# Pneumatic parallel gripper with rotary unit

## Who needs it
Builders of small assembly machines, to pick a part, turn it over and set it down. They buy a few at a time and repair them in their own workshops.

## Handling
- 0.75 kg parts, centre of mass up to 30 mm off the swivel axis; fingers to 75 mm, 0.18 kg each
- 110 N per jaw at 6 bar; at least 4 mm stroke per jaw
- Part stays held if air fails (friction 0.2)
- Convertible between outside and bore gripping
- Half a turn in 0.5 s, with a few degrees to spare at each end; each end adjustable inward by 90°
- At least 0.65 N·m at 6 bar; at most 0.1° rotary play at the ends
- Jaws settable at any angle to the base; no hose moves with them

## Fits
- Existing stepped bracket: two M5 screws 44 mm apart on the lower step; two M4 screws 30 mm apart on the upper, 10.5 mm higher and 11 mm behind. 6 mm pins or an 11 mm strip locate it. The bracket ends 25 mm in front of the M5 row.
- Fingers: two M4, 11 mm apart, with 6 mm centring sleeves
- M5 air ports; 4 mm drop-in magnetic switches for the swivel

## Limits
- 175 mm along the base, 165 mm along the swivel axis, 60 mm high, at rest, without fingers or fittings
- 1.3 kg
- Filtered air, 5 to 8 bar; 5 to 60 °C; IP40

## Volume and cost
- 400 a year
- Factory cost up to €650, with tooling written off in the first year

## Maker
A precision engineering firm with turning, milling, grinding and gear cutting. Its suppliers cover castings, mouldings, sintered parts, extrusions, sheet metal, springs, heat treatment and coatings.

---

## What the loads ask for

A 0.75 kg part weighs 7.4 N. At 30 mm off a level axis it needs 0.22 N·m. Part, fingers and head have an inertia of about 0.0017 kg·m²; half a turn in 0.5 s needs 4π/0.5² = 50 rad/s², or 0.09 N·m. The required 0.65 N·m therefore governs.

The jaws need 220 N together. If air fails, friction of 0.2 must carry 7.4 N, so at least 37 N of summed grip must remain.

## Two drives on one axis

| Choice | Sized to the brief | Verdict |
|---|---|---|
| Two opposed 15 mm rack pistons | 177 mm² × 0.6 MPa × 8.8 mm = 0.93 N·m before friction | chosen |
| Two 12 mm racks | 0.60 N·m before friction | too weak |
| One 15 mm rack | 0.08 mm tooth play / 8.8 mm = 0.5° | too loose |
| Gripping cylinder in the head | two rotating air passages, more swinging mass | loses |
| Fixed gripping cylinder, rod through the pinion | hoses stand still | chosen |
| 16 mm gripping bore | 104 N air + 92 N spring = 196 N; at best 196 × 0.9 × 1.19 = 210 N at the jaws | too weak |
| 25 mm gripping bore | 0.25 mm wall beside the bracket's M4 holes | does not fit |
| 20 mm gripping bore | 172 N air + 92 N spring = 264 N; 234 to 284 N at the jaws | chosen |

With two racks, the driven one turns the pinion, which presses the other against its stop. Both meshes are loaded, so tooth play disappears at the ends.

## Swivel: racks, stops and bearings

The pinion has 22 teeth of module 0.8. A swing of 190° moves each rack 29.2 mm. The housing length follows: rack 53.7 + travel 29.2 + plug 8 + two gaps of 0.3 = 91.5 mm.

Each rack slides on a PTFE ring at its head and a ground land at its tail. The seal stops 0.8 mm short of the opening for the pinion.

Each end has an M14 × 1 sleeve as its stop, with an M10 × 1 damper inside. Angle and damping stroke are set separately. At 8 bar the drive puts 141 N × 6 mm = 0.85 J into the damper; weight and motion bring this to about 1.2 J, against its 3 J rating. The dampers stand in the air chambers, so they must be a type made for that.

The gripping rod loads the spindle with 229 N of air plus 108 N of spring, 337 N at 8 bar. A 6902 bearing in front takes the closing pull, against a limit of 560 N. A 6901 behind takes thrust the other way, against 365 N.

## Gripping and holding without air

The rod pulls a flat cam plate with two slots at 40° to the axis. Each slot moves a roller in one jaw, so 5 mm of piston gives 5 mm × tan 40° = 4.2 mm per jaw, and both move together. The jaws get 1/tan 40° = 1.19 times the force that 45° slots would give. Slots at 30° would raise it further, but need 7.3 mm of piston stroke for the same 4.2 mm. That lengthens barrel, pocket, spring room and head by about 9 mm in all, and its 339 to 412 N would still miss the 420 N that 75 mm fingers need.

A spring behind the cylinder pulls the rod back with 92 N closed and 108 N open. Opening needs (108 + about 20 N drag) / 286 mm² = 0.45 MPa, under the 5 bar supply minimum. A stronger spring would use up that margin. For bore gripping, the seat goes in first, with the spring and spacer behind it.

The rod does not turn, but the head does. Between them a bronze cup holds a thrust bearing for pulling; a 3 mm pivot on the axis takes the push.

A jaw force of 110 N at a 75 mm fingertip acts 90 mm from the middle of the guide: 9.9 N·m. With 29 mm of guide engaged, that is a pair of about 0.5 kN forces. Ground, hardened jaws run in a hard-anodised T-slot. A thin strip in the jaws' slits covers the gap between them.

## Setting the head angle

An adapter flange carries a 20 mm spigot, and a slit clamp holds the head on it at any angle. Its M3 screw at 1.8 N·m gives about 3 kN. At friction 0.1, 2 × 0.1 × 3000 N × 10 mm = 6 N·m, less what bends the clamp shut, against 1.0 N·m of drive. The head swings in front of the bracket.

## Materials and processes at 400 a year

A casting die for the housing might cost €20,000, or €50 on every first-year unit. The bores, seats and threads would still need machining. So the blocks are milled from bar and the round pieces turned.

| Pieces | Material | Process and what it asks |
|---|---|---|
| Swivel housing, grip cylinder, spring housing | 6061 | milled, hard anodised; threads and seats masked where fitted |
| Stop plate, adapter clamp, head body | 7075 | milled, anodised, the head body hard; clamp slit last |
| Flange plate | 7075 | turned, then milled |
| Rack pistons, pinion | 16MnCr5 | turned, teeth cut, case-hardened, ground; the hob needs run-out |
| Turntable; adapter flange | C45 | turned; milled; blackened |
| Base jaws, cam plate | 42CrMo4 | milled, hardened; jaws ground in pairs |
| Stop sleeves, coupling stud | 42CrMo4 | turned; stud hardened |
| Collars, damper nuts | 11SMnPb30 | turned from milled hexagon |
| Cam rollers | 100Cr6 | turned, hardened, ground |
| Coupling cup | phosphor bronze | turned in one chucking |
| Drive rod; tail rod | stainless 420; 303 | turned, ground |
| Piston, spring seat, spacer | 7075 | turned |
| Plugs, cylinder cover | 6061 | turned |
| Spring | spring steel | coiled |
| End, tail and side covers; cover strip | 5052; stainless 301 | laser-cut |

Bearings, dampers, check valves, seals, magnets, circlips, pins and screws are bought.

## Air and switches

Two M5 ports on the stop plate feed the racks and two on the gripping cylinder work the jaws. All four stand still. Two outside 5/2 valves with throttles set the speeds. For each swivel port a piloted check valve with a hand bleed comes in the box. It screws into the port and takes its pilot air from the other port's hose; one stands on an M5 extension, as the ports are only 14 mm apart. Two slots over the upper rack take the magnetic switches. There is no wiring inside.

## Assembly and repair

1. Fit the lower plug, racks and stop plate.
2. Slide in the pinion with front bearing and turntable. Press on the rear bearing; fit circlip and flange plate.
3. Fit the upper plug, sleeves and dampers.
4. Fit the adapter, then the assembled head with its drive rod. Set its angle.
5. Fit the cylinder and piston, then the tail rod, while a punch through the turntable holds the drive rod.
6. Fit the spring unit, already closed by its end cover, and the tail screw.
7. Close the punch hole with an M3 set screw, and screw on the tail cover and both side covers.

The end cover keeps the spring shut in when the tail cover and the unit come off. A second cross hole lets the turntable's pin be driven out to change the front bearing.

## Check against the brief

| Target | Verdict |
|---|---|
| Part and fingers | to be tested; the bearings have room: about 1.3 N·m over 23 mm, plus the weight, gives roughly 70 N radially, against a static rating of about 1.5 kN for the smaller |
| 110 N per jaw | not shown even with short fingers: estimated 234 to 284 N summed, against 220 N plus guide friction. At the jaws' front face that is about 16 N per jaw, so 252 N are needed; the best estimate allows fingers of about 14 mm. Guide friction must be measured before release. Slots at 45° would give 196 to 238 N, so no reserve. Missed with 75 mm fingers: at friction 0.1 the guide takes another 0.1 × 2 × 500 N = 100 N per jaw, so the jaws would need 420 N together. Question to the buyer: at what finger length must 110 N hold? At 75 mm it would take rolling jaw guides; the head screws' counterbores leave 18 mm between them, so room and load must be checked first |
| Jaw stroke 4 mm | met, 5 mm × tan 40° = 4.2 mm, less 0.1 mm of roller play |
| Held without air | to be tested; estimated minimum 76 N × 0.2 = 15 N, against 7.4 N. If the part shifts and 75 mm fingers must follow it, guide friction leaves 76 N × 110/210 × 0.2 = 8.0 N, where 45° slots would leave 6.7 N, too little. In mid-swing 0.75 kg × 30 mm × (7.9 rad/s)² adds 1.4 N to the 7.4 N, so 8.0 N misses: these fingers need a guide with less friction, and the test must use them |
| Outside or bore gripping | met, by turning the spring round; the end cover must come off and go on under a press, as the spring pushes it with about 90 N |
| Half turn with spare | met, 190° |
| Ends adjustable 90° | met, about 108° |
| Half turn in 0.5 s | to be tested; set for 0.4 s |
| 0.65 N·m | to be tested; about 0.76 N·m expected after friction |
| End play 0.1° | to be tested |
| Any jaw angle, still hoses | met: the clamp turns through 360°, and all ports are on fixed pieces |
| Bracket, fingers, ports, switches | met: M5 44 mm apart; M4 holes 30 mm apart, 10.5 mm higher, 11 mm behind; 6 mm seats, 11 mm groove; turntable 26.3 mm in front of the M5 row, against 25 mm; finger M4 11 mm apart with 6 mm seats; M5 ports; 4 mm switch slots |
| 175 × 165 × 60 mm | met with the jaws near level: 158 × 150 × 52 mm, up to 164 mm long with dampers backed out 6 mm; height missed with the head set steeply, up to 73 mm, or 76 mm with the jaws open. Question to the buyer: must 60 mm hold at every head angle? That would cost jaw guide length |
| 1.3 kg | met: a sum of the pieces gives 1.20 kg |
| 5 to 8 bar | opening at 5 bar to be tested; 4.5 bar estimated |
| 5 to 60 °C | met by the nitrile seals, good for about −20 to 100 °C; the dampers' range must be confirmed |
| IP40 | met: two side covers close the tail disc's windows, a tail cover the end cover's 8 mm hole, and a set screw the turntable's punch hole. The end cover's other holes end on screw heads. The widest gap left is 0.8 mm, behind the turntable, against a 1 mm probe |
| €650 | not costed; milling without dies and standard bought parts serve it, but pieces and assembly must be priced before release |

Other trade-offs: against the spring a jaw gives only about 30 N. Still open: with the spring turned round, the rear bearing has just 8% in hand at 8 bar, and about half that if the head hangs down. Its thrust must be worked out with shock, or a stronger bearing fitted. The swivel has no brake, so without its check valves the head could turn if air fails, and strike a hand. The valves keep the air in; how long they hold is to be tested. Before repairs the head must be supported and the valves bled by hand.

## A head held by trapped air, a grip too weak for long fingers

The model that follows has neither rolling jaw guides nor a head that stays within 60 mm at every angle. The check valves' holding test, the buyer's two answers, the rear bearing, the pricing and the other open points above hold up its release.

design.py (build123d, millimetres) builds the pieces and their assembly, and ends with product, the parts list, where each made piece names the folder of its shop programs. Its other words: bodies: what moves as one, the first standing still; joins: how the copies of a body hold; joints: a tree, each at 0 in the pose drawn; flexible: thin and springy; stops: copies that meet at the end of a range; loops: pins that close a linkage; couples: gears, screws, belts and cables; followers: pushed along until they touch; springs: their two ends; order: each copy with the way it comes from, and how far; show: about six seconds of the product at work; stands: false if it is held, hung or bolted down; mounted: what a wall, door or bench holds; along: threaded on before the wire is fixed; yearly: how many are made in a year; spec: the ratings, loads, sizes and flows of such a product; drives: what moves each axis; tools: tool points with their payload; tolerances: datums, sizes and fits that matter, by piece. Part 1 of 3:

FILE: design.py
"""Pneumatic gripper-swivel module with grip-holding spring and clamp adapter.

Pieces on the swivel axis share one set of axes: Z along the swivel axis from the housing's face toward the head,
X along the racks (or the jaws), Y away from the mounting face.
"""
import math
from dataclasses import dataclass

from build123d import *


PX, NX, PY, NY, PZ, NZ = (1, 0, 0), (-1, 0, 0), (0, 1, 0), (0, -1, 0), (0, 0, 1), (0, 0, -1)
SIDES = (1, -1)
PITCH = {2.5: 0.45, 3: 0.5, 4: 0.7, 5: 0.8, 13: 0.5}  # ISO coarse, and the coupling's fine thread
FINE = 1  # pitch of the plug, sleeve and damper threads
CLEAR = {2.5: 2.7, 3: 3.4, 4: 4.5}  # ISO 273
COUNTERBORE = {3: 6, 4: 7.4}
SUNK_HEAD = 2.24  # ISO 10642 head, in thread diameters
DRILL_POINT, JIG_DRILL_POINT, FLAT_POINT = 140, 118, 180
LEAD = 0.3  # lead-in chamfer of seats and spigots
SEAL_LEAD = 0.4  # a side, on ends that a seal passes
SLIDE_FIT = 0.04
PILOT_FIT = 0.03
PRESS_FIT = 0.04
PIN_FIT, HARD_PIN_FIT = 0.02, 0.015  # pin holes are reamed, or ground in hardened steel, this much under
JOURNAL_FIT = 0.005  # journals k5; the outer rings slide into H7 seats, so the bearings keep their clearance


@dataclass
class Holes:
    """Like holes: their mouths, the way into the metal, and a kind: drilled, flat, milled, reamed, bored or tapped."""
    name: str
    kind: str
    d: float
    depth: float
    way: tuple
    at: list
    through: bool = False
    lead: float = 0
    lead_angle: float = 45
    tip: float = DRILL_POINT

    @property
    def pitch(self):
        return PITCH.get(self.d, FINE)

    @property
    def core(self):
        if self.kind == "reamed":
            return round(self.d - (0.2 if self.d < 13 else 0.5), 1)
        return round(self.d - self.pitch, 2) if self.kind == "tapped" else self.d

    @property
    def core_depth(self):
        return self.depth + (0 if self.through else {"tapped": 1.6 * self.pitch, "reamed": 0.6}.get(self.kind, 0))

    @property
    def lead_depth(self):
        return self.lead / math.tan(math.radians(self.lead_angle))


@dataclass
class Groove:
    """A turned groove: the diameter that it is cut into, its floor diameter, its lower flank and its width."""
    rim: float
    floor: float
    z: float
    width: float


def point_length(d, tip=DRILL_POINT):
    return d / 2 / math.tan(math.radians(tip / 2))


def land(d, z0, z1, start=0.0, end=0.0):
    """(diameter, z) corners of one step of a turned outline, with chamfers; negative chamfers open a bore."""
    first = [(d - 2 * start, z0), (d, z0 + abs(start))] if start else [(d, z0)]
    return first + ([(d, z1 - abs(end)), (d - 2 * end, z1)] if end else [(d, z1)])


def countersunk(name, thread, depth, way, at):
    return Holes(name, "drilled", CLEAR[thread], depth, way, at, True, (SUNK_HEAD * thread - CLEAR[thread]) / 2)


# ---- Axes
SWIVEL_RANGE = 190
OVERTRAVEL = (SWIVEL_RANGE - 180) / 2
STROKE = 5  # piston
CAM_ANGLE = 40  # between the cam slots and the swivel axis; 45 degrees would leave the grip no reserve
JAW_STROKE = STROKE * math.tan(math.radians(CAM_ANGLE))  # each jaw

# ---- Bearings: bore, outside, width
# The gripping drive pulls or pushes with 280 N at 6 bar and 337 N at 8 bar, spring included.
FRONT_BEARING = (15, 28, 7)  # 6902, for 560 N of thrust
REAR_BEARING = (12, 24, 6)  # 6901, for 365 N of thrust
THRUST_BEARING = (6, 12, 4.5)  # F6-12M, in the rod's coupling

# ---- Rack and pinion
MODULE, TEETH, PRESSURE_ANGLE, BACKLASH = 0.8, 22, 20, 0.04
PITCH_R = MODULE * TEETH / 2
TOOTH_PITCH = math.pi * MODULE
TIP_D = MODULE * (TEETH + 2)
MM_PER_DEGREE = math.radians(PITCH_R)
RACK_TRAVEL = SWIVEL_RANGE * MM_PER_DEGREE

# ---- Swivel housing
HOUSING_X0, HOUSING_X1, HOUSING_HALF, HOUSING_BACK = -44.5, 47, 26, -30
PAD_X0, PAD_X1, PAD_HEIGHT = -27, 37.5, 0.5
EDGE_CHAMFER, WIDE_CHAMFER_X = 1.5, -36
RACK_BORE, RACK_Y, RACK_Z = 15, 14.5, HOUSING_BACK / 2
RACK_AXES = [(s * RACK_Y, RACK_Z) for s in SIDES]
SLOT_Z, SLOT_X0, SLOT_X1 = (-9.5, -20.5), -34.5, 19.5
# C-slots for 4 mm magnetic switches, which drop through the mouth by their 2.8 mm flats and clamp under the lips.
SLOT_WIDTH, SLOT_BORE, SLOT_CENTRE = 3, 4.2, 2.2  # mouth, round channel, and depth of the channel's axis
SLOT_LEAN = 20  # the lips are straight underneath, as a tilted ball mill leaves them
SLOT_DEPTH, SLOT_CORNER = 3.9, 0.5  # the plain groove that opens the channel
ENTRY_BALL, ENTRY_DEPTH = 4, 4.4  # each entry's round floor lies just under the channel's
KEY_WIDTH, KEY_DEPTH = 11, 0.6
FLANGE_FACE, FLANGE_PILOT, FLANGE_ROOM = -24.5, 26, 0.2
FRONT_BEARING_Z, REAR_SHOULDER = -6.5, -23
SHIM_BORE, SHIM, END_PLAY = 20, 0.2, 0.03  # the shim lies under the front outer ring
MOUNT_Z, MOUNT_X = -25.5, 22
SLEEVE_SEAT, SLEEVE_SEAT_DEPTH = 6, 2.5  # H7, for 6 mm centring sleeves in the jaws and 6 mm locating pins in the mounting faces
DOWEL, DOWEL_LENGTH, DOWEL_DEPTH = 3, 6, 3.8
RACK_BORES = Holes("rack bores", "reamed", RACK_BORE, HOUSING_X1 - HOUSING_X0, PX, [(HOUSING_X0, *p) for p in RACK_AXES], True, SEAL_LEAD, 30)
PLUG_THREADS = Holes("plug threads", "tapped", 16, 10, NX, [(HOUSING_X1, *p) for p in RACK_AXES])
PLUG_SEATS = Holes("plug seal seats", "milled", 16.4, 2.2, NX, PLUG_THREADS.at, lead=LEAD)
FRONT_SEAT = Holes("front bearing seat", "bored", FRONT_BEARING[1], SHIM - FRONT_BEARING_Z, NZ, [(0, 0, 0)], lead=LEAD)
PINION_ROOM = Holes("pinion room", "milled", 20, 21.2, NZ, [(0, 0, 0)])
PINION_NECK = Holes("pinion neck", "drilled", 18, -HOUSING_BACK, NZ, [(0, 0, 0)], True)
PILOT_SEAT = Holes("flange pilot seat", "bored", FLANGE_PILOT, REAR_SHOULDER - FLANGE_FACE, PZ, [(0, 0, FLANGE_FACE)])
FLANGE_THREADS = Holes("flange plate threads", "tapped", 4, 8, PZ, [(s * 16.5, 0, FLANGE_FACE) for s in SIDES])
BRACKET_THREAD = Holes("switch bracket thread", "tapped", 3, 5, NZ, [(-32, 0, -PAD_HEIGHT)])
SLOT_ENTRIES = Holes("slot entries", "flat", SLOT_BORE, 3, NY, [(SLOT_X1, HOUSING_HALF, z) for z in SLOT_Z])
# The module stands on a stepped bracket, held by these two threads and by two screws through the cylinder. Either the strip or two pins locate it.
MOUNT_THREADS = Holes("mounting threads", "tapped", 5, 8, PY, [(s * MOUNT_X, -HOUSING_HALF, MOUNT_Z) for s in SIDES])
MOUNT_SEATS = Holes("locating pin seats", "milled", SLEEVE_SEAT, SLEEVE_SEAT_DEPTH + KEY_DEPTH, PY, [(x, -HOUSING_HALF, MOUNT_Z) for x in (0, -32)])
MOUNT_PIN = Holes("strip pin hole", "reamed", DOWEL, 3, PY, [(0, -HOUSING_HALF + KEY_DEPTH, -4.5)])

# ---- Stop plate and its air ways
PLATE_THICK, PLATE_SCREW, PLATE_SCREW_EDGE = 7, 2.5, 3.2
PLATE_FACE = HOUSING_X0 - PLATE_THICK
PLATE_BACK_CHAMFER, PLATE_EDGE = 0.5, 0.2
PLATE_SCREW_Z = (-PAD_HEIGHT - PLATE_SCREW_EDGE, HOUSING_BACK + PLATE_SCREW_EDGE)
PLATE_SCREWS = [(s * (HOUSING_HALF - PLATE_SCREW_EDGE), z) for z in PLATE_SCREW_Z for s in SIDES] + [(0, PLATE_SCREW_Z[0])]
PORT, PORT_DEPTH = 5, 4.5  # M5 air ports, ISO 16030
PORT_X, PORT_Z = PLATE_FACE + PLATE_THICK / 2, (-8.2, -22.3)
# The rear port's air passes the upper sleeve in a slanted drilling
AIR_WAY, BYPASS_START, BYPASS_ANGLE, BYPASS_LENGTH = 2, (20.5, -23.2), 8, 16
BYPASS_WAY = (-math.cos(math.radians(BYPASS_ANGLE)), -math.sin(math.radians(BYPASS_ANGLE)))
FEEDS = [(21, -9.2), tuple(p + BYPASS_LENGTH * w for p, w in zip(BYPASS_START, BYPASS_WAY))]  # where each chamber's air leaves the plate
GALLERIES, GALLERY_WIDTH, GALLERY_DEPTH = list(zip(FEEDS, RACK_AXES)), 2.5, 1.2
FACE_CORD, FACE_GROOVE, FACE_GROOVE_DEPTH = 1, 1.5, 0.75  # each chamber has an O-ring in a closed groove of its own
FACE_RADII = (9.25, 2.75)  # of the groove's middle, round a bore and round its feed
PLATE_THREADS = Holes("stop plate threads", "tapped", PLATE_SCREW, 6, PX, [(HOUSING_X0, *p) for p in PLATE_SCREWS])
PLATE_HOLES = countersunk("screw holes", PLATE_SCREW, PLATE_THICK, PX, [(PLATE_FACE, *p) for p in PLATE_SCREWS])
SLEEVE_THREADS = Holes("sleeve threads", "tapped", 14, PLATE_THICK, PX, [(PLATE_FACE, *p) for p in RACK_AXES], True)
SWIVEL_PORTS = Holes("swivel ports", "tapped", PORT, PORT_DEPTH, NY, [(PORT_X, HOUSING_HALF, z) for z in PORT_Z], tip=FLAT_POINT)
BYPASS = Holes("bypass", "drilled", AIR_WAY, BYPASS_LENGTH + 0.4, (0, *BYPASS_WAY), [(PORT_X, *BYPASS_START)], tip=JIG_DRILL_POINT)
TRANSFERS = Holes("air transfers", "drilled", AIR_WAY, PLATE_THICK / 2 + 0.5, NX, [(HOUSING_X0, *p) for p in FEEDS])

# ---- Bore plug, along Z out of the housing
PLUG_HEAD, PLUG_HEAD_THICK = 21, 5.5
PLUG_LENGTH, STATIC_CORD = 8, 1.5
PLUG_OUT = land(PLUG_THREADS.d, -PLUG_LENGTH, 0, 0.7) + land(PLUG_HEAD, 0, PLUG_HEAD_THICK, LEAD, 0.6)
PLUG_GROOVE = Groove(PLUG_THREADS.d, 14, -2.15, 2.15)
PLUG_HOLES = Holes("pin spanner holes", "drilled", 3, 3, NZ, [(s * 6.5, 0, PLUG_HEAD_THICK) for s in SIDES])

# ---- Rack piston, from its stop face along Z, teeth toward X
# It runs on a guide ring at its head and on a ground land at its tail, which never reaches the seal's track.
RACK_D, RACK_BODY, RACK_HEAD, RACK_LAND, RACK_LENGTH = RACK_BORE - 0.06, RACK_BORE - 0.3, 8, 38, 50
TIMING_GAP = 0.3
STOP_X = HOUSING_X0 + TIMING_GAP  # where a rack meets its sleeve
RACK_PIP = 4  # the racks are in time when one lies against the stop plate and the other's pip against its plug
RACK_END = round(HOUSING_X1 - PLUG_LENGTH - TIMING_GAP - STOP_X - RACK_TRAVEL, 1)
RACK_PITCH_LINE = RACK_Y - PITCH_R
RACK_MESH = -STOP_X - (180 + OVERTRAVEL) * MM_PER_DEGREE  # the tooth that faces the pinion with the head level and this rack driven home
RACK_GAPS = [RACK_MESH + (k + 0.5) * TOOTH_PITCH for k in range(-3, 14)]
RACK_OUT = land(RACK_BODY, 0, RACK_LAND - 0.5, LEAD) + land(RACK_D, RACK_LAND, RACK_LENGTH, end=0.5) + land(RACK_PIP, RACK_LENGTH, RACK_END, end=LEAD)
GUIDE_RING, GUIDE_RING_SLIT = (13, RACK_BORE - 0.03, 2), 1
GUIDE_GROOVE = Groove(RACK_BODY, GUIDE_RING[0], 0.9, 2.15)
RACK_GROOVE = Groove(RACK_BODY, 10, 3.95, 3.15)
MAGNET_D, MAGNET_THICK, MAGNET_Z = 5, 3, 22
SADDLE_LENGTH, SADDLE_FLOOR, SADDLE_CORNER = 15, -4.2, 1  # the magnet stands free in a wide saddle, so that the steel does not shunt it
MAGNET_SEAT = Holes("magnet seat", "flat", MAGNET_D + 0.1, 0.5, PX, [(SADDLE_FLOOR, 0, MAGNET_Z)])

# ---- Stops, each along Z away from the housing
SLEEVE_D, SLEEVE_LENGTH, SLEEVE_HEAD = SLEEVE_THREADS.d, 35.5, 4
HEX_FLATS, HEX_CORNERS, HEX_CHAMFER = 17, 19, 0.6
DAMPER_D, DAMPER_LENGTH, DAMPER_SETBACK = 10, 60, 1.5  # M10 x 1 hydraulic damper
DAMPER_END_D, DAMPER_END, DAMPER_FILLER = 8.8, 4.5, 3
DAMPER_ROD, DAMPER_ROD_LENGTH, DAMPER_STROKE = 3, 14, 6
SLEEVE_NECK = SLEEVE_LENGTH - SLEEVE_HEAD
SLEEVE_OUT = land(SLEEVE_D, 0, SLEEVE_NECK, 0.7) + land(HEX_CORNERS, SLEEVE_NECK, SLEEVE_LENGTH, HEX_CHAMFER, HEX_CHAMFER)
SLEEVE_RELIEF = Groove(SLEEVE_D, 12.6, SLEEVE_NECK - 2, 2)
SLEEVE_BORE = Holes("damper room", "drilled", 10.2, 25, PZ, [(0, 0, 0)])
SLEEVE_NUT = Holes("damper thread", "tapped", DAMPER_D, SLEEVE_LENGTH - SLEEVE_BORE.depth, NZ, [(0, 0, SLEEVE_LENGTH)], True)
# Bonded thread seals: thread, bore and outside of the steel ring. Collar and nut bear on the ring, and the moulded lip fills the thread to its root
COLLAR_SEAL, NUT_SEAL = (SLEEVE_D, 15.8, 17.3), (DAMPER_D, 11.8, 15)
SEAL_THICK, SEAL_PROUD, SEAL_ROOM = 2, 0.2, 0.1
SEAL_RECESS = SEAL_THICK - SEAL_PROUD
COLLAR_FLATS, COLLAR_CORNERS, COLLAR_THICK = 19, 21, 6.5
COLLAR_OUT = land(COLLAR_CORNERS, 0, COLLAR_THICK, LEAD, LEAD)
COLLAR_GLAND = land(COLLAR_SEAL[2] + SEAL_ROOM, 0, SEAL_RECESS)
COLLAR_THREAD = Holes("sleeve thread", "tapped", SLEEVE_D, COLLAR_THICK, PZ, [(0, 0, 0)], True)
HEX_WAYS = [(math.cos(math.radians(a)), math.sin(math.radians(a))) for a in range(0, 360, 60)]
TOMMY_HOLES = [Holes("tommy hole", "drilled", 2.2, 2, (-c, -s, 0), [(c * COLLAR_CORNERS / 2, s * COLLAR_CORNERS / 2, 4.3)], tip=JIG_DRILL_POINT) for c, s in HEX_WAYS]
NUT_THICK = 6
NUT_OUT = land(HEX_CORNERS, 0, NUT_THICK, HEX_CHAMFER, HEX_CHAMFER)
NUT_GLAND = land(NUT_SEAL[2] + SEAL_ROOM, 0, SEAL_RECESS)
NUT_THREAD = Holes("damper thread", "tapped", DAMPER_D, NUT_THICK, PZ, [(0, 0, 0)], True)
COLLAR_TURN, SLEEVE_TURN, NUT_TURN = (25, 45), (55, 35), (0, 25)

# ---- Turntable
TABLE_D, TABLE_NECK, TABLE_BACK, TABLE_RIM, TABLE_FLARE, TABLE_FACE = 40, 36.5, 0.8, 1.8, 5.5, 8.5
TABLE_BORE, SHOULDER_D = 14, 17.5  # pressed on the pinion, since a hob needs room to run out
TABLE_HUB = FRONT_BEARING_Z + FRONT_BEARING[2]
TABLE_OUT = (land(SHOULDER_D, TABLE_HUB, TABLE_BACK) + land(TABLE_D, TABLE_BACK, TABLE_RIM) + land(TABLE_NECK, TABLE_RIM, TABLE_FLARE)
             + land(TABLE_D - 1, TABLE_FACE - 0.8, TABLE_FACE, end=LEAD))
TABLE_IN = land(TABLE_BORE, TABLE_HUB, TABLE_FACE, -LEAD, -LEAD)
HEAD_SCREWS = [(sx * 10, sy * 12) for sx, sy in ((1, 1), (1, -1), (-1, -1), (-1, 1))]
TABLE_THREADS = Holes("adapter threads", "tapped", 3, TABLE_FACE - TABLE_BACK, NZ, [(*p, TABLE_FACE) for p in HEAD_SCREWS], True)
TABLE_DOWEL_X = 14
TABLE_DOWEL = Holes("dowel hole", "reamed", DOWEL - PIN_FIT, DOWEL_DEPTH, NZ, [(TABLE_DOWEL_X, 0, TABLE_FACE)])
# The lock pin is pressed in flush. Through the hole opposite, a punch drives it out, or holds the drive rod while the tail rod is tightened
LOCK_PIN, LOCK_PIN_LENGTH, LOCK_PIN_Z, LOCK_PIN_ANGLE, PUNCH_HOLE = 2.5, 14, 3.6, 30, 2.6
LOCK_WAYS = [(s * math.cos(math.radians(LOCK_PIN_ANGLE)), s * math.sin(math.radians(LOCK_PIN_ANGLE)), 0) for s in SIDES]


def cross_holes(outside, depth):
    """The lock pin's hole and the punch's, from this diameter inward."""
    kinds = ("lock pin hole", "reamed", LOCK_PIN - PIN_FIT), ("punch hole", "drilled", PUNCH_HOLE)
    return [Holes(*kind, depth, way, [(-way[0] * outside / 2, -way[1] * outside / 2, LOCK_PIN_Z)], True) for kind, way in zip(kinds, LOCK_WAYS)]


TABLE_CROSS_HOLES = cross_holes(TABLE_NECK, 12)
PUNCH_THREAD = Holes("punch hole thread", "tapped", 3, 5, LOCK_WAYS[1], TABLE_CROSS_HOLES[1].at, True)  # a set screw keeps the punch hole shut
PUNCH_PLUG_LENGTH, PUNCH_PLUG_INSET = 4, 0.5

# ---- Pinion
CLIP_THICK, CLIP_GROOVE = 1, 1.1
PINION_STEPS = (REAR_SHOULDER - END_PLAY, FRONT_BEARING_Z, TABLE_HUB - 0.3)  # the shoulders of both inner rings, and the start of the turntable's seat
REAR_BEARING_Z = PINION_STEPS[0] - REAR_BEARING[2]
PINION_BACK, PINION_NOSE, PINION_FRONT, PINION_BORE, PINION_PILOT = -31.1, TABLE_FACE - 0.2, 9.7, 6.5, 12
PINION_COLLAR = 15.5  # goes in ahead of the teeth, and rolls both racks square
TEETH_Z0, TEETH_Z1, TEETH_LEAD = -20.5, -7, 0.8
JOURNALS = (REAR_BEARING[0] + JOURNAL_FIT, FRONT_BEARING[0] + JOURNAL_FIT, TABLE_BORE + PRESS_FIT, PINION_PILOT - PILOT_FIT)
PINION_OUT = (land(JOURNALS[0], PINION_BACK, PINION_STEPS[0], LEAD) + land(PINION_COLLAR, PINION_STEPS[0], TEETH_Z0, 0.6)
              + land(TIP_D, TEETH_Z0, TEETH_Z1, TEETH_LEAD, LEAD) + land(SHOULDER_D, TEETH_Z1, PINION_STEPS[1])
              + land(JOURNALS[1], PINION_STEPS[1], PINION_STEPS[2] - 0.5) + land(JOURNALS[2], PINION_STEPS[2], PINION_NOSE, end=LEAD)
              + land(JOURNALS[3], PINION_NOSE, PINION_FRONT, end=LEAD))
PINION_GROOVE = Groove(JOURNALS[0], 11.5, REAR_BEARING_Z - CLIP_THICK, CLIP_GROOVE)  # DIN 471
PINION_HOLE = Holes("rod passage", "drilled", PINION_BORE, PINION_FRONT - PINION_BACK, NZ, [(0, 0, PINION_FRONT)], True, LEAD)
PINION_CROSS_HOLES = cross_holes(JOURNALS[2], 4.5)
ROD_BORE = 6

# ---- Clamp adapter
ADAPTER_X, ADAPTER_Y, CLAMP_BACK, HEAD_BACK = 34, 40, 11, 18
SPIGOT, SPIGOT_FRONT = 20, 22.3
ADAPTER_GUIDE = Holes("coupling guide", "bored", 16, SPIGOT_FRONT - PINION_FRONT, NZ, [(0, 0, SPIGOT_FRONT)], lead=LEAD)
ADAPTER_BORE = Holes("pilot bore", "reamed", PINION_PILOT, SPIGOT_FRONT - TABLE_FACE, NZ, [(0, 0, SPIGOT_FRONT)], True)
ADAPTER_HOLES = countersunk("screw holes", 3, CLAMP_BACK - TABLE_FACE, NZ, [(*p, CLAMP_BACK) for p in HEAD_SCREWS])
ADAPTER_DOWEL = Holes("dowel hole", "reamed", DOWEL + 0.1, CLAMP_BACK - TABLE_FACE, NZ, [(TABLE_DOWEL_X, 0, CLAMP_BACK)], True)
HEAD_FOOT, HEAD_HALF = 22.5, 16
CLAMP_WAIST_Y, CLAMP_HEEL_X = 2, 18.5
NOTCH_X0, NOTCH_X1, NOTCH_FLOOR = -15.5, -5.5, 11
CLAMP_SCREW_X, CLAMP_MID = -12.5, (CLAMP_BACK + HEAD_BACK) / 2
CLAMP_SLIT = 1
CLAMP_BORE = Holes("clamp bore", "bored", SPIGOT, HEAD_BACK - CLAMP_BACK, PZ, [(0, 0, CLAMP_BACK)], True, LEAD)
CLAMP_THREADS = Holes("head threads", "tapped", 3, CLAMP_BORE.depth, PZ, [(*p, CLAMP_BACK) for p in HEAD_SCREWS[:3]], True)
CLAMP_HOLE = Holes("clamp screw hole", "flat", CLEAR[3], NOTCH_FLOOR, NY, [(CLAMP_SCREW_X, NOTCH_FLOOR, CLAMP_MID)])
CLAMP_THREAD = Holes("clamp screw thread", "tapped", 3, 6, NY, [(CLAMP_SCREW_X, -CLAMP_SLIT / 2, CLAMP_MID)])

# ---- Head body
HEAD_END, HEAD_KNEE, HEAD_FRONT, HEAD_CHAMFER = 33, 24, 45.5, 5.2
HEAD_SHOULDER, HEAD_CROWN = HEAD_FRONT - HEAD_CHAMFER, HEAD_HALF - HEAD_CHAMFER
GUIDE_FLOOR, GUIDE_ROOF, GUIDE_WIDTH, GUIDE_NECK = 27.5, 36.5, 16, 10
WELL_LENGTH, WELL_WIDTH, WELL_FLOOR = 41, 7, 22.5  # room for the cam plate
HEAD_SCREW_SEAT = 32
EAR_X, EAR_Y, EAR_WIDTH, EAR_FLOOR = 25.5, 12, 5, 41.8
EARS = [(sx * EAR_X, sy * EAR_Y) for sx in SIDES for sy in SIDES]
HEAD_COUNTERBORES = Holes("counterbores", "milled", COUNTERBORE[3], HEAD_FRONT - HEAD_SCREW_SEAT, NZ, [(*p, HEAD_FRONT) for p in HEAD_SCREWS])
HEAD_HOLES = Holes("screw holes", "drilled", CLEAR[3], HEAD_SCREW_SEAT - HEAD_BACK, PZ, [(*p, HEAD_BACK) for p in HEAD_SCREWS], True)
EAR_THREADS = Holes("accessory threads", "tapped", 2.5, 4, NZ, [(*p, EAR_FLOOR) for p in EARS])
HEAD_PILOT = Holes("pilot recess", "bored", SPIGOT, 4.8, PZ, [(0, 0, HEAD_BACK)], lead=LEAD)
COUPLING_ROOM = Holes("coupling room", "milled", ADAPTER_GUIDE.d + 0.4, GUIDE_FLOOR + 0.3 - HEAD_BACK, PZ, [(0, 0, HEAD_BACK)])

# ---- Jaws, cam plate and cover strip
JAW_FRONT = 46.5
JAW_BACK, WING_FRONT = GUIDE_FLOOR + SLIDE_FIT / 2, GUIDE_ROOF - SLIDE_FIT / 2
JAW_NECK, WING_WIDTH = GUIDE_NECK - SLIDE_FIT, GUIDE_WIDTH - 0.5  # the hard coat takes about half of the play; jaws are ground to suit
NECK_RELIEF, NECK_RELIEF_DEPTH = 0.8, 0.3  # run-out for the grinding wheel
FORK_WIDTH, FORK_END, FORK_RADIUS = 6.4, 19.2, 2.7
STRIP_LENGTH, STRIP_WIDTH, STRIP_THICK = 25, 9.7, 0.5
STRIP_SLIT, STRIP_SLIT_Z, STRIP_SLIT_END = 0.7, 44.4, 12.7
FINGER_Z, FINGER_LENGTH = (31.5, 42.5), 75
FINGER_SEATS = Holes("centring seats", "milled", SLEEVE_SEAT, SLEEVE_SEAT_DEPTH, NX, [(HEAD_END, 0, z) for z in FINGER_Z])
FINGER_THREADS = Holes("finger threads", "tapped", 4, 10.5, NX, FINGER_SEATS.at)
JAW_PIN, JAW_PIN_LENGTH, ROLLER_X, ROLLER_Z = 4, 14, 7, 33
JAW_PIN_HOLE = Holes("roller pin hole", "reamed", JAW_PIN - HARD_PIN_FIT, WING_WIDTH, NY, [(ROLLER_X, WING_WIDTH / 2, ROLLER_Z)], True, LEAD)
CAM_SLOT, CAM_OVERRUN = 6.1, 0.4
ROLLER_D, ROLLER_BORE, ROLLER_LENGTH = CAM_SLOT - 0.1, JAW_PIN + 0.03, 6
ROLLER_OUT, ROLLER_IN = land(ROLLER_D, 0, ROLLER_LENGTH, 0.2, 0.2), land(ROLLER_BORE, 0, ROLLER_LENGTH, -LEAD, -LEAD)
CAM_HALF, CAM_THICK, CAM_BACK, CAM_FRONT, CAM_CORNER = 17, 6, 23, 38, 7
FORK_FILLET = 0.5
FORK_ROOF = CAM_FRONT + STROKE  # stops the cam plate when the jaws are open
CAM_TRACK = STROKE / math.cos(math.radians(CAM_ANGLE)) + 2 * CAM_OVERRUN
CAM_THREAD = Holes("coupling thread", "tapped", 4, CAM_FRONT - CAM_BACK, PZ, [(0, 0, CAM_BACK)], True, 0.2)

# ---- Flange plate: rear bearing seat and front cap of the gripping cylinder
CAP_D, CAP_BACK, ROD_CLEAR = 24, -35.5, 6.2
TIE_X, TIE_Y = 10, 11
CYLINDER_SCREWS = [(s * TIE_X, s * TIE_Y) for s in SIDES]
SPRING_SCREWS = [(-s * TIE_X, s * TIE_Y) for s in SIDES]
FLANGE_CORNERS, FLANGE_RADIUS = [(21.2, 3.5), (12.5, 14.5)], 4
FLANGE_FRONT = REAR_SHOULDER - 0.2
FLANGE_OUT = (land(CAP_D - PILOT_FIT, CAP_BACK, HOUSING_BACK, LEAD) + land(44, HOUSING_BACK, FLANGE_FACE)
              + land(FLANGE_PILOT - PILOT_FIT, FLANGE_FACE, FLANGE_FRONT, end=LEAD))
FLANGE_SEAT_FLOOR, FLANGE_RELIEF, FLANGE_RELIEF_FLOOR = -29.15, 19, -31.6
FLANGE_IN = land(FLANGE_RELIEF, FLANGE_RELIEF_FLOOR, FLANGE_SEAT_FLOOR) + land(REAR_BEARING[1], FLANGE_SEAT_FLOOR, FLANGE_FRONT, end=-LEAD)
FLANGE_ROD_HOLE = Holes("rod passage", "reamed", ROD_CLEAR, FLANGE_FRONT - CAP_BACK, NZ, [(0, 0, FLANGE_FRONT)], True)
ROD_GLAND = 8.6
CAP_GROOVE = Groove(CAP_D - PILOT_FIT, 21.6, CAP_BACK + 1.5, 2)
CAP_ROD_GROOVE = Groove(ROD_CLEAR, ROD_GLAND, CAP_BACK + 1, 2)
FLANGE_COUNTERBORES = Holes("counterbores", "milled", COUNTERBORE[4], 4.2, PZ, [(x, y, HOUSING_BACK) for x, y, _ in FLANGE_THREADS.at])
FLANGE_HOLES = Holes("screw holes", "drilled", CLEAR[4], FLANGE_FACE - HOUSING_BACK, PZ, FLANGE_COUNTERBORES.at, True)
FLANGE_TIES = Holes("cylinder threads", "tapped", 3, FLANGE_HOLES.depth, PZ, [(*p, HOUSING_BACK) for p in CYLINDER_SCREWS], True)
FLANGE_DOWEL = Holes("dowel hole", "reamed", DOWEL - PIN_FIT, DOWEL_DEPTH, PZ, [(*SPRING_SCREWS[0], HOUSING_BACK)])

# ---- Gripping cylinder
CYLINDER_HALF, CYLINDER_TOP, CYLINDER_BOTTOM, CYLINDER_BACK, BLOCK_CHAMFER = 21.5, 19, -15.5, -69, 0.5
WINDOW_HALF, WINDOW_FLOOR = 11, -55.5
TONGUE_HALF, TONGUE_THICK, TONGUE_END = 4, 3.5, -66
BOSS_X, BOSS_Y, WINDOW_RADIUS, DISC_ROOM = 13.2, 7.8, 2.7, 24
GRIP_BORE, COVER_D, COVER_FRONT, COVER_BACK = 20, 22, -48.5, -53
RECESS_X, RECESS_Z, RECESS_DEPTH, RECESS_RADIUS = 10.3, -41.2, 3, 4.7
FACE_RELIEF = 0.2  # the cylinder seats on the flange plate alone
CAP_SEAT = Holes("cap seat", "bored", CAP_D, 7, NZ, [(0, 0, HOUSING_BACK)], lead=SEAL_LEAD, lead_angle=30)
BARREL_FRONT = HOUSING_BACK - CAP_SEAT.depth
BARREL = Holes("piston bore", "bored", GRIP_BORE, BARREL_FRONT - COVER_FRONT, NZ, [(0, 0, BARREL_FRONT)], True, SEAL_LEAD, 30)
COVER_SEAT = Holes("cover seat", "bored", COVER_D, COVER_FRONT - WINDOW_FLOOR, PZ, [(0, 0, WINDOW_FLOOR)], lead=SEAL_LEAD, lead_angle=30)
RING_GROOVE = Groove(COVER_D, 23, COVER_BACK - CLIP_THICK, CLIP_GROOVE)  # DIN 472
SEAL_SEAT_BACK = RING_GROOVE.z + RING_GROOVE.width  # the cover's O-ring springs into the ring groove, and is led in again from here
SEAL_SEAT = Holes("cover seal seat", "bored", COVER_D, COVER_FRONT - SEAL_SEAT_BACK, PZ, [(0, 0, SEAL_SEAT_BACK)], lead=SEAL_LEAD, lead_angle=30)
CYLINDER_HOLES = Holes("screw holes", "drilled", CLEAR[3], HOUSING_BACK - WINDOW_FLOOR, NZ, FLANGE_TIES.at, True)
CYLINDER_DOWEL = Holes("dowel hole", "reamed", DOWEL + 0.1, 3, NZ, FLANGE_DOWEL.at)
CYLINDER_THREADS = Holes("spring housing threads", "tapped", 3, 6, PZ, [(*p, CYLINDER_BACK) for p in SPRING_SCREWS])
CROSS_HOLES = Holes("mounting holes", "drilled", CLEAR[4], CYLINDER_TOP - RECESS_DEPTH - CYLINDER_BOTTOM, NY,
                    [(s * 15, CYLINDER_TOP - RECESS_DEPTH, -36.5) for s in SIDES], True)
GRIP_PORTS = Holes("close and open ports", "tapped", PORT, PORT_DEPTH, NY, [(0, CYLINDER_TOP, -36), (-8.3, CYLINDER_TOP, -47)])
CLOSE_WAY = Holes("closing air way", "drilled", 1.6, 7.5, NY, GRIP_PORTS.at[:1], True)
OPEN_WAY = Holes("opening air way", "drilled", CLOSE_WAY.d, 15.5, NY, GRIP_PORTS.at[1:], True)
CYLINDER_SEAT = Holes("locating pin seat", "milled", SLEEVE_SEAT, 2, PY, [(0, CYLINDER_BOTTOM + KEY_DEPTH, CROSS_HOLES.at[0][2])])
CYLINDER_PIN = Holes("strip pin hole", "milled", DOWEL, 2, PY, [(0, CYLINDER_BOTTOM + KEY_DEPTH, -62)])  # ends short of the tail disc's room
SENSOR_THREADS = [Holes("switch bracket threads", "tapped", 3, 5, (-s, 0, 0), [(s * CYLINDER_HALF, y * TONGUE_HALF, -52.8) for y in SIDES]) for s in SIDES]
SIDE_COVER_Z, SIDE_COVER_WIDTH = (-71, -49.3), 26  # on the switch brackets' threads

# ---- Piston, cover and rods, with the jaws closed
ROD_D, STUD, STUD_RELIEF, STUD_CORD = ROD_BORE - SLIDE_FIT, 4, 3, 1
PISTON_D, PISTON_END_ROOM = GRIP_BORE - 0.2, 1.2  # the stroke ends in the head
PISTON_BACK, PISTON_FRONT = COVER_FRONT + PISTON_END_ROOM, CAP_BACK - STROKE - PISTON_END_ROOM
PISTON_OUT = land(PISTON_D, PISTON_BACK, PISTON_FRONT, LEAD, LEAD)
PISTON_HOLE = Holes("stud hole", "reamed", STUD + PILOT_FIT, PISTON_FRONT - PISTON_BACK, PZ, [(0, 0, PISTON_BACK)], True, 0.2)
PISTON_GROOVE = Groove(PISTON_D, 14, PISTON_BACK + 1.5, 2.65)
STUD_GROOVE = Groove(PISTON_HOLE.d, 5.6, PISTON_BACK + 1.2, 1.3)
COVER_PLAY = 0.2  # room for the retaining ring to snap in; the air holds the cover against the ring
COVER_FACE = COVER_FRONT - COVER_PLAY
COVER_OUT = land(COVER_D - SLIDE_FIT, COVER_BACK, COVER_FACE, 0.2, LEAD)
COVER_HOLE = Holes("rod passage", "reamed", ROD_CLEAR, COVER_FACE - COVER_BACK, PZ, [(0, 0, COVER_BACK)], True, LEAD)
COVER_GROOVE = Groove(COVER_D - SLIDE_FIT, 19.6, COVER_BACK + 1.25, 2)
COVER_ROD_GROOVE = Groove(ROD_CLEAR, ROD_GLAND, COVER_GROOVE.z, 2)
ROD_THREAD = Holes("tail rod thread", "tapped", STUD, 6.5, PZ, [(0, 0, PISTON_FRONT)])
ROD_CROSS_HOLE = cross_holes(ROD_D, ROD_D)[1]
TAIL_TIP, DISC_D, DISC_BACK, DISC_FRONT = PISTON_FRONT + 5, 14, -63.5, -62
TAIL_OUT = (land(DISC_D, DISC_BACK, DISC_FRONT, 0.2, 0.2) + land(ROD_D, DISC_FRONT, PISTON_BACK - 1) + [(ROD_D - 2 * LEAD, PISTON_BACK)]
            + land(STUD, PISTON_BACK, TAIL_TIP, end=0.5))
TAIL_THREAD_END = PISTON_FRONT - 2
TAIL_THREAD = Holes("spring screw thread", "tapped", STUD, 7.8, PZ, [(0, 0, DISC_BACK)])
DISC_NOTCH, DISC_NOTCH_X = 2.5, 6.5  # for a pin key

# ---- Rotary coupling, with the jaws closed
# Cup and stud turn with the head; rods, piston and seals do not. The rod's head pulls through the thrust bearing, and pushes with a small pivot on the axis.
CUP_FIT = 0.08  # the cup slides inside the spigot, which the clamp squeezes
CUP_D, CUP_BACK, CUP_FLOOR, CUP_FRONT, CUP_FLATS, CUP_FLATS_LENGTH = ADAPTER_GUIDE.d - CUP_FIT, 10.3, 11.8, 21.2, 14, 3
CUP_OUT = land(CUP_D, CUP_BACK, CUP_FRONT, LEAD, 0.2)
CUP_THREAD = Holes("stud thread", "tapped", 13, 6, NZ, [(0, 0, CUP_FRONT)], tip=FLAT_POINT)
CUP_STEP = CUP_FRONT - CUP_THREAD.core_depth
CUP_IN = land(THRUST_BEARING[1] + 0.1, CUP_FLOOR, CUP_STEP - LEAD) + land(CUP_THREAD.core, CUP_STEP, CUP_FRONT, end=-LEAD)
CUP_HOLE = Holes("rod guide", "reamed", ROD_BORE, CUP_FRONT - CUP_BACK, NZ, [(0, 0, CUP_FRONT)], True)
ROD_SHOULDER = CUP_FLOOR + THRUST_BEARING[2]
ROD_HEAD_D, ROD_HEAD_FRONT, PIVOT_D, ROD_TIP, PIVOT_PLAY = 9.8, 18.1, 3, 18.5, 0.1
ROD_OUT = ([(ROD_D - 2 * LEAD, PISTON_FRONT)] + land(ROD_D, PISTON_FRONT + 1, ROD_SHOULDER) + land(ROD_HEAD_D, ROD_SHOULDER, ROD_HEAD_FRONT, end=LEAD)
           + land(PIVOT_D, ROD_HEAD_FRONT, ROD_TIP))
STUD_BACK, STUD_FLANGE, STUD_FLANGE_FRONT, STUD_TIP = 16.6, 15.6, 22.1, CAM_BACK + 7
STUD_OUT = (land(CUP_THREAD.d, STUD_BACK, CUP_FRONT, LEAD) + land(STUD_FLANGE, CUP_FRONT, STUD_FLANGE_FRONT, end=0.2)
            + land(CAM_THICK, STUD_FLANGE_FRONT, CAM_BACK) + land(STUD, CAM_BACK, STUD_TIP, end=0.5))
STUD_RELIEFS = Groove(CUP_THREAD.d, 12.2, CUP_FRONT - 1.3, 1.3), Groove(STUD, STUD_RELIEF, CAM_BACK, 1.5)
STUD_RECESS = Holes("room for the rod's head", "flat", ROD_HEAD_D + 0.6, ROD_TIP + PIVOT_PLAY - STUD_BACK, PZ, [(0, 0, STUD_BACK)])
STUD_HOLES = Holes("pin spanner holes", "drilled", 2, 1.8, NZ, [(s * 4.4, 0, STUD_FLANGE_FRONT) for s in SIDES], tip=JIG_DRILL_POINT)

# ---- Spring unit
# As drawn the spring closes the jaws. To open them, the seat goes in first and bears on the disc, with spring and spacer behind it.
# Either way the spring stays shut in by the end cover when the tail screw or the whole unit comes off.
CASE_HALF, CASE_TOP, CASE_BOTTOM, CASE_BACK = 21, 19, -15, -99
CASE_FLOOR, CASE_PILOT, CASE_PILOT_D, CASE_SCREW_SEAT = -70.5, 1.5, DISC_ROOM - 0.1, -80
SPRING_WIRE, SPRING_D, SPRING_COILS, SPRING_FREE, SPRING_FITTED = 1.9, 21, 6, 55, 26  # 92 N closed, 108 N open
SPRING_ROOM = Holes("spring room", "milled", SPRING_D + 1, CASE_FLOOR - CASE_BACK, PZ, [(0, 0, CASE_BACK)], lead=LEAD)
CASE_ROD_HOLE = Holes("seat passage", "drilled", 17, CYLINDER_BACK + CASE_PILOT - CASE_BACK, PZ, [(0, 0, CASE_BACK)], True)
CASE_COUNTERBORES = Holes("counterbores", "flat", COUNTERBORE[3], CASE_SCREW_SEAT - CASE_BACK, PZ, [(*p, CASE_BACK) for p in SPRING_SCREWS])
CASE_HOLES = Holes("screw holes", "drilled", CLEAR[3], CYLINDER_BACK - CASE_SCREW_SEAT, NZ, CYLINDER_THREADS.at, True)
LID_THREADS = Holes("end cover threads", "tapped", 3, 7.5, PZ, [(*p, CASE_BACK) for p in CYLINDER_SCREWS])
LID_THICK, LID_INSET, LID_RADIUS = 1.5, 2, 1.5
TAIL_COVER_WIDTH, TAIL_COVER_SCREWS = 12, [(s * 15, 0) for s in SIDES]
TAIL_COVER_THREADS = Holes("tail cover threads", "tapped", 3, 6, PZ, [(*p, CASE_BACK) for p in TAIL_COVER_SCREWS])
SEAT_FACE = CASE_FLOOR - SPRING_FITTED
SEAT_ROOM, SEAT_STEP, SEAT_HUB = 1, 16.5, 10
SEAT_BACK, SEAT_FRONT = CASE_BACK + SEAT_ROOM, SEAT_FACE + DISC_BACK - CASE_FLOOR + STROKE + SEAT_ROOM
SEAT_OUT = land(SPRING_D, SEAT_BACK, SEAT_FACE, LEAD) + land(SEAT_STEP, SEAT_FACE, SEAT_FACE + 3, end=0.6) + land(SEAT_HUB, SEAT_FACE + 3, SEAT_FRONT, end=0.2)
SPACER_BACK, TAIL_SCREW_SEAT = SEAT_FRONT - 1.5, SEAT_FRONT - 3.5
SEAT_HOLE = Holes("screw hole", "drilled", 4.2, SEAT_FRONT - SEAT_BACK, PZ, [(0, 0, SEAT_BACK)], True)
SEAT_SOCKETS = (Holes("spacer socket", "flat", COUNTERBORE[4], SEAT_FRONT - SPACER_BACK, NZ, [(0, 0, SEAT_FRONT)], lead=LEAD),
                Holes("counterbore", "flat", COUNTERBORE[4], TAIL_SCREW_SEAT - SEAT_BACK, PZ, [(0, 0, SEAT_BACK)], lead=LEAD))
SPACER_OUT = land(COUNTERBORE[4] - 0.15, SPACER_BACK, DISC_BACK, 0.2, 0.2)
SPACER_HOLE = Holes("screw hole", "drilled", SEAT_HOLE.d, DISC_BACK - SPACER_BACK, PZ, [(0, 0, SPACER_BACK)], True)


# ---- Sketches and features that several pieces share
def outline(plane, corners):
    with BuildSketch(plane) as sketch:
        with BuildLine():
            Polyline(*corners, close=True)
        make_face()
    return sketch.sketch


def half_section(steps):
    """What lies between a turned outline and the Z axis."""
    corners = [(0, steps[0][1]), *[(d / 2, z) for d, z in steps], (0, steps[-1][1])]
    return outline(Plane.XZ, list(dict.fromkeys(corners)))


def turn(steps, mode=Mode.ADD):
    revolve(half_section(steps), Axis.Z, mode=mode)


def cut_grooves(*grooves):
    for g in grooves:
        air = g.rim / 2 + math.copysign(0.01, g.rim - g.floor)
        revolve(outline(Plane.XZ, [(g.floor / 2, g.z), (air, g.z), (air, g.z + g.width), (g.floor / 2, g.z + g.width)]), Axis.Z, mode=Mode.SUBTRACT)


def cut_holes(*sets):
    for h in sets:
        steps = [(h.d + 2 * h.lead, 0), (h.d, h.lead_depth), (h.d, h.depth)]
        if h.kind in ("drilled", "reamed", "tapped") and not h.through:
            steps += [(h.core, h.depth), (h.core, h.core_depth), (0, h.core_depth + point_length(h.core, h.tip))]
        with BuildPart(mode=Mode.PRIVATE) as hole:
            turn(steps)
        with Locations(*[Plane(origin=p, z_dir=h.way) for p in h.at]):
            add(hole.part, mode=Mode.SUBTRACT)


def block(xs, ys, zs, mode=Mode.ADD):
    with Locations((min(xs), min(ys), min(zs))):
        Box(*[abs(b - a) for a, b in (xs, ys, zs)], align=Align.MIN, mode=mode)


def across(width):
    return -width / 2, width / 2


def mirrored(corners):
    """A closed outline from its right half."""
    return corners + [(-x, y) for x, y in reversed(corners)]


def hexagon(flats):
    with BuildSketch() as sketch:
        RegularPolygon(flats / 2, 6, major_radius=False)
    return sketch.sketch


def seal_line(feed, axis, out=0.0):
    """What the middle of an O-ring groove encloses on the housing's stop end: a rack bore and its feed."""
    big, small = (r + out for r in FACE_RADII)
    along = (Vector(feed) - Vector(axis)).normalized()
    spread = math.degrees(math.acos((big - small) / math.dist(feed, axis)))
    left, right = (along.rotate(Axis.Z, s * spread) for s in SIDES)
    with BuildSketch(Plane.YZ.offset(HOUSING_X0)) as sketch:
        with BuildLine():
            arcs = [ThreePointArc(*[Vector(centre) + way * r for way in (left, tip, right)]) for centre, r, tip in ((axis, big, -along), (feed, small, along))]
            for end in (0, 1):
                Line(arcs[0] @ end, arcs[1] @ end)
        make_face()
    return sketch.sketch


def switch_channels():
    lean, r = math.radians(SLOT_LEAN), SLOT_BORE / 2
    lip = [(r * math.sin(lean), r * math.cos(lean)), ((r - SLOT_WIDTH / 2 * math.cos(lean)) / math.sin(lean), SLOT_WIDTH / 2)]
    other = [(y, -z) for y, z in reversed(lip)]
    with BuildSketch() as channel:
        with BuildLine():
            Polyline(*lip, *other)
            ThreePointArc(other[-1], (-r, 0), lip[0])
        make_face()
    with BuildSketch(Plane.YZ.offset(SLOT_X0)) as sketch:
        with Locations(*[(HOUSING_HALF - SLOT_CENTRE, z) for z in SLOT_Z]):
            add(channel.sketch)
    return sketch.sketch


def flange_outline(room=0.0):
    with BuildSketch(Plane.XY.offset(HOUSING_BACK)) as sketch:
        Polygon(*mirrored([(x, -y) for x, y in reversed(FLANGE_CORNERS)] + FLANGE_CORNERS), align=None)
        fillet(sketch.vertices(), FLANGE_RADIUS)
        if room:
            offset(amount=room)
    return sketch.sketch


def block_outline(half, bottom, top, z):
    with BuildSketch(Plane.XY.offset(z)) as sketch:
        Polygon(*mirrored([(half, bottom), (half, top)]), align=None)
        chamfer(sketch.vertices(), BLOCK_CHAMFER)
    return sketch.sketch


# ---- Swivel unit
def make_swivel_housing():
    wide = EDGE_CHAMFER + PAD_HEIGHT
    side = [(HOUSING_X0, HOUSING_BACK), (HOUSING_X1, HOUSING_BACK), (HOUSING_X1, -PAD_HEIGHT), (PAD_X1 + PAD_HEIGHT, -PAD_HEIGHT),
            (PAD_X1, 0), (PAD_X0, 0), (PAD_X0 - PAD_HEIGHT, -PAD_HEIGHT), (HOUSING_X0, -PAD_HEIGHT)]
    with BuildPart() as part:
        extrude(outline(Plane.XZ, side), HOUSING_HALF, both=True)
        for s in SIDES:
            edge = s * HOUSING_HALF
            for size, end in ((EDGE_CHAMFER, HOUSING_X1), (wide, WIDE_CHAMFER_X)):
                extrude(outline(Plane.YZ.offset(HOUSING_X0), [(edge, 0), (edge - s * size, 0), (edge, -size)]), end - HOUSING_X0, dir=PX, mode=Mode.SUBTRACT)
            with Locations((WIDE_CHAMFER_X, edge, -wide / 2)):
                Cone(0, wide, wide, mode=Mode.SUBTRACT)
        for z in SLOT_Z:
            with BuildPart(mode=Mode.SUBTRACT) as slot:
                with BuildSketch(Plane.XZ.offset(-HOUSING_HALF)):
                    with Locations(((SLOT_X0 + SLOT_X1) / 2, z)):
                        SlotCenterToCenter(SLOT_X1 - SLOT_X0, SLOT_WIDTH)
                extrude(amount=SLOT_DEPTH)
                fillet(slot.edges().group_by(Axis.Y)[0], SLOT_CORNER)
        extrude(switch_channels(), SLOT_X1 - SLOT_X0, dir=PX, mode=Mode.SUBTRACT)
        with Locations(*[(x, y - ENTRY_DEPTH + ENTRY_BALL / 2, z) for x, y, z in SLOT_ENTRIES.at]):
            Sphere(ENTRY_BALL / 2, mode=Mode.SUBTRACT)
        block(across(KEY_WIDTH), (-HOUSING_HALF, KEY_DEPTH - HOUSING_HALF), (HOUSING_BACK, 0), Mode.SUBTRACT)
        extrude(flange_outline(FLANGE_ROOM), FLANGE_FACE - HOUSING_BACK, dir=PZ, mode=Mode.SUBTRACT)
        for feed, axis in GALLERIES:
            groove = seal_line(feed, axis, FACE_GROOVE / 2) - seal_line(feed, axis, -FACE_GROOVE / 2)
            extrude(groove, FACE_GROOVE_DEPTH, dir=PX, mode=Mode.SUBTRACT)
            with BuildSketch(Plane.YZ.offset(HOUSING_X0)):
                SlotCenterPoint((Vector(feed) + Vector(axis)) / 2, feed, GALLERY_WIDTH)
            extrude(amount=GALLERY_DEPTH, dir=PX, mode=Mode.SUBTRACT)
        cut_holes(RACK_BORES, PLUG_THREADS, PLUG_SEATS, FRONT_SEAT, PINION_ROOM, PINION_NECK, PILOT_SEAT, FLANGE_THREADS,
                  PLATE_THREADS, BRACKET_THREAD, SLOT_ENTRIES, MOUNT_THREADS, MOUNT_SEATS, MOUNT_PIN)
    return part.part


def plate_outline():
    return outline(Plane.YZ.offset(PLATE_FACE), mirrored([(HOUSING_HALF - PLATE_BACK_CHAMFER, HOUSING_BACK), (HOUSING_HALF, HOUSING_BACK + PLATE_BACK_CHAMFER),
                                                          (HOUSING_HALF, -PAD_HEIGHT - EDGE_CHAMFER), (HOUSING_HALF - EDGE_CHAMFER, -PAD_HEIGHT)]))


def make_stop_plate():
    with BuildPart() as part:
        extrude(plate_outline(), PLATE_THICK, dir=PX)
        chamfer(part.edges().group_by(Axis.X)[0], PLATE_EDGE)
        cut_holes(SLEEVE_THREADS, PLATE_HOLES, SWIVEL_PORTS, BYPASS, TRANSFERS)
    return part.part


def make_rack_piston():
    slope = math.tan(math.radians(PRESSURE_ANGLE))
    half_gap = TOOTH_PITCH / 4 + BACKLASH / 2
    flank = [(RACK_PITCH_LINE + h, half_gap + h * slope) for h in (-1.25 * MODULE, 1.25 * MODULE)]
    with BuildPart() as part:
        turn(RACK_OUT)
        cut_grooves(GUIDE_GROOVE, RACK_GROOVE)
        block((RACK_PITCH_LINE + MODULE, RACK_BORE), across(RACK_BORE), (RACK_HEAD, RACK_LENGTH), Mode.SUBTRACT)
        with BuildSketch(Plane.XZ):
            with Locations(*[(0, z) for z in RACK_GAPS]):
                Polygon(*[(x, -w) for x, w in flank], *reversed(flank), align=None)
        extrude(amount=RACK_BORE / 2, both=True, mode=Mode.SUBTRACT)
        with BuildSketch(Plane.XZ):
            with Locations((SADDLE_FLOOR, MAGNET_Z)):
                RectangleRounded(RACK_BORE, SADDLE_LENGTH, SADDLE_CORNER, align=(Align.MAX, Align.CENTER))
        extrude(amount=RACK_BORE / 2, both=True, mode=Mode.SUBTRACT)
        cut_holes(MAGNET_SEAT)
    return part.part

def tooth_gaps():
    """The involute gaps of the pinion, with a tooth on X."""
    base, root, outer = PITCH_R * math.cos(math.radians(PRESSURE_ANGLE)), PITCH_R - 1.25 * MODULE, TIP_D / 2 + 0.2

    def involute(r):
        angle = math.acos(min(base / r, 1))
        return math.tan(angle) - angle

    def flank(r, side):
        angle = (TOOTH_PITCH / 4 + BACKLASH / 2) / PITCH_R + involute(r) - involute(PITCH_R)
        return r * math.cos(angle), side * r * math.sin(angle)

    radii = [base + (outer - base) * k / 5 for k in range(6)]
    with BuildSketch() as gap:
        with BuildLine():
            for s in SIDES:
                Spline(*[flank(r, s) for r in radii])
            Polyline(flank(base, 1), (root, 0.3 * MODULE), (root, -0.3 * MODULE), flank(base, -1))
            Line(flank(outer, 1), flank(outer, -1))
        make_face()
    with BuildSketch(Plane.XY.offset(TEETH_Z0)) as sketch:
        with PolarLocations(0, TEETH, start_angle=180 / TEETH):
            add(gap.sketch)
    return sketch.sketch


def make_pinion():
    with BuildPart() as part:
        turn(PINION_OUT)
        cut_grooves(PINION_GROOVE)
        extrude(tooth_gaps(), PINION_STEPS[1] - TEETH_Z0, dir=PZ, mode=Mode.SUBTRACT)
        cut_holes(PINION_HOLE, *PINION_CROSS_HOLES)
    return part.part


def make_turntable():
    with BuildPart() as part:
        turn(TABLE_OUT)
        turn(TABLE_IN, Mode.SUBTRACT)
        cut_holes(TABLE_THREADS, TABLE_DOWEL, *TABLE_CROSS_HOLES, PUNCH_THREAD)
    return part.part


def make_flange_plate():
    with BuildPart() as part:
        turn(FLANGE_OUT)
        extrude(flange_outline(), FLANGE_FRONT - CAP_BACK, both=True, mode=Mode.INTERSECT)
        turn(FLANGE_IN, Mode.SUBTRACT)
        cut_holes(FLANGE_ROD_HOLE, FLANGE_COUNTERBORES, FLANGE_HOLES, FLANGE_TIES, FLANGE_DOWEL)
        cut_grooves(CAP_GROOVE, CAP_ROD_GROOVE)
    return part.part


def make_bore_plug():
    with BuildPart() as part:
        turn(PLUG_OUT)
        cut_grooves(PLUG_GROOVE)
        cut_holes(PLUG_HOLES)
    return part.part


def make_stop_sleeve():
    with BuildPart() as part:
        turn(SLEEVE_OUT)
        extrude(hexagon(HEX_FLATS), SLEEVE_LENGTH, mode=Mode.INTERSECT)
        cut_grooves(SLEEVE_RELIEF)
        cut_holes(SLEEVE_BORE, SLEEVE_NUT)
    return part.part


def make_locking_collar():
    with BuildPart() as part:
        turn(COLLAR_OUT)
        extrude(hexagon(COLLAR_FLATS), COLLAR_THICK, mode=Mode.INTERSECT)
        turn(COLLAR_GLAND, Mode.SUBTRACT)
        cut_holes(COLLAR_THREAD, *TOMMY_HOLES)
    return part.part


def make_damper_nut():
    with BuildPart() as part:
        turn(NUT_OUT)
        extrude(hexagon(HEX_FLATS), NUT_THICK, mode=Mode.INTERSECT)
        turn(NUT_GLAND, Mode.SUBTRACT)
        cut_holes(NUT_THREAD)
    return part.part


# ---- Adapter and head
def make_adapter_flange():
    with BuildPart() as part:
        block(across(ADAPTER_X), across(ADAPTER_Y), (TABLE_FACE, CLAMP_BACK))
        turn(land(SPIGOT - PILOT_FIT, CLAMP_BACK, SPIGOT_FRONT, end=LEAD))
        cut_holes(ADAPTER_BORE, ADAPTER_GUIDE, ADAPTER_HOLES, ADAPTER_DOWEL)
    return part.part


def clamp_outline():
    return outline(Plane.XY.offset(CLAMP_BACK), mirrored([(CLAMP_HEEL_X, -HEAD_HALF), (HEAD_FOOT, CLAMP_WAIST_Y), (HEAD_FOOT, HEAD_HALF)]))


def make_adapter_clamp():
    """Slit on one side; the arm under the clamp screw has no head screw, so it is free to close on the spigot."""
    with BuildPart() as part:
        extrude(clamp_outline(), HEAD_BACK - CLAMP_BACK, dir=PZ)
        block((NOTCH_X0, NOTCH_X1), (NOTCH_FLOOR, HEAD_HALF), (CLAMP_BACK, HEAD_BACK), Mode.SUBTRACT)
        block((-HEAD_FOOT, 0), across(CLAMP_SLIT), (CLAMP_BACK, HEAD_BACK), Mode.SUBTRACT)
        cut_holes(CLAMP_BORE, CLAMP_THREADS, CLAMP_HOLE, CLAMP_THREAD)
    return part.part


def head_side():
    return outline(Plane.XZ, mirrored([(HEAD_FOOT, HEAD_BACK), (HEAD_END, HEAD_KNEE), (HEAD_END, HEAD_FRONT)]))


def head_end():
    return outline(Plane.YZ, mirrored([(HEAD_HALF, HEAD_BACK), (HEAD_HALF, HEAD_SHOULDER), (HEAD_CROWN, HEAD_FRONT)]))


def cam_well():
    with BuildSketch(Plane.XY.offset(WELL_FLOOR)) as sketch:
        SlotOverall(WELL_LENGTH, WELL_WIDTH)
    return sketch.sketch


def ear_pockets():
    with BuildSketch(Plane.XY.offset(EAR_FLOOR)) as sketch:
        with Locations(*[(x, math.copysign(HEAD_HALF, y)) for x, y in EARS]):
            SlotCenterToCenter(2 * (HEAD_HALF - EAR_Y), EAR_WIDTH, rotation=90)
    return sketch.sketch
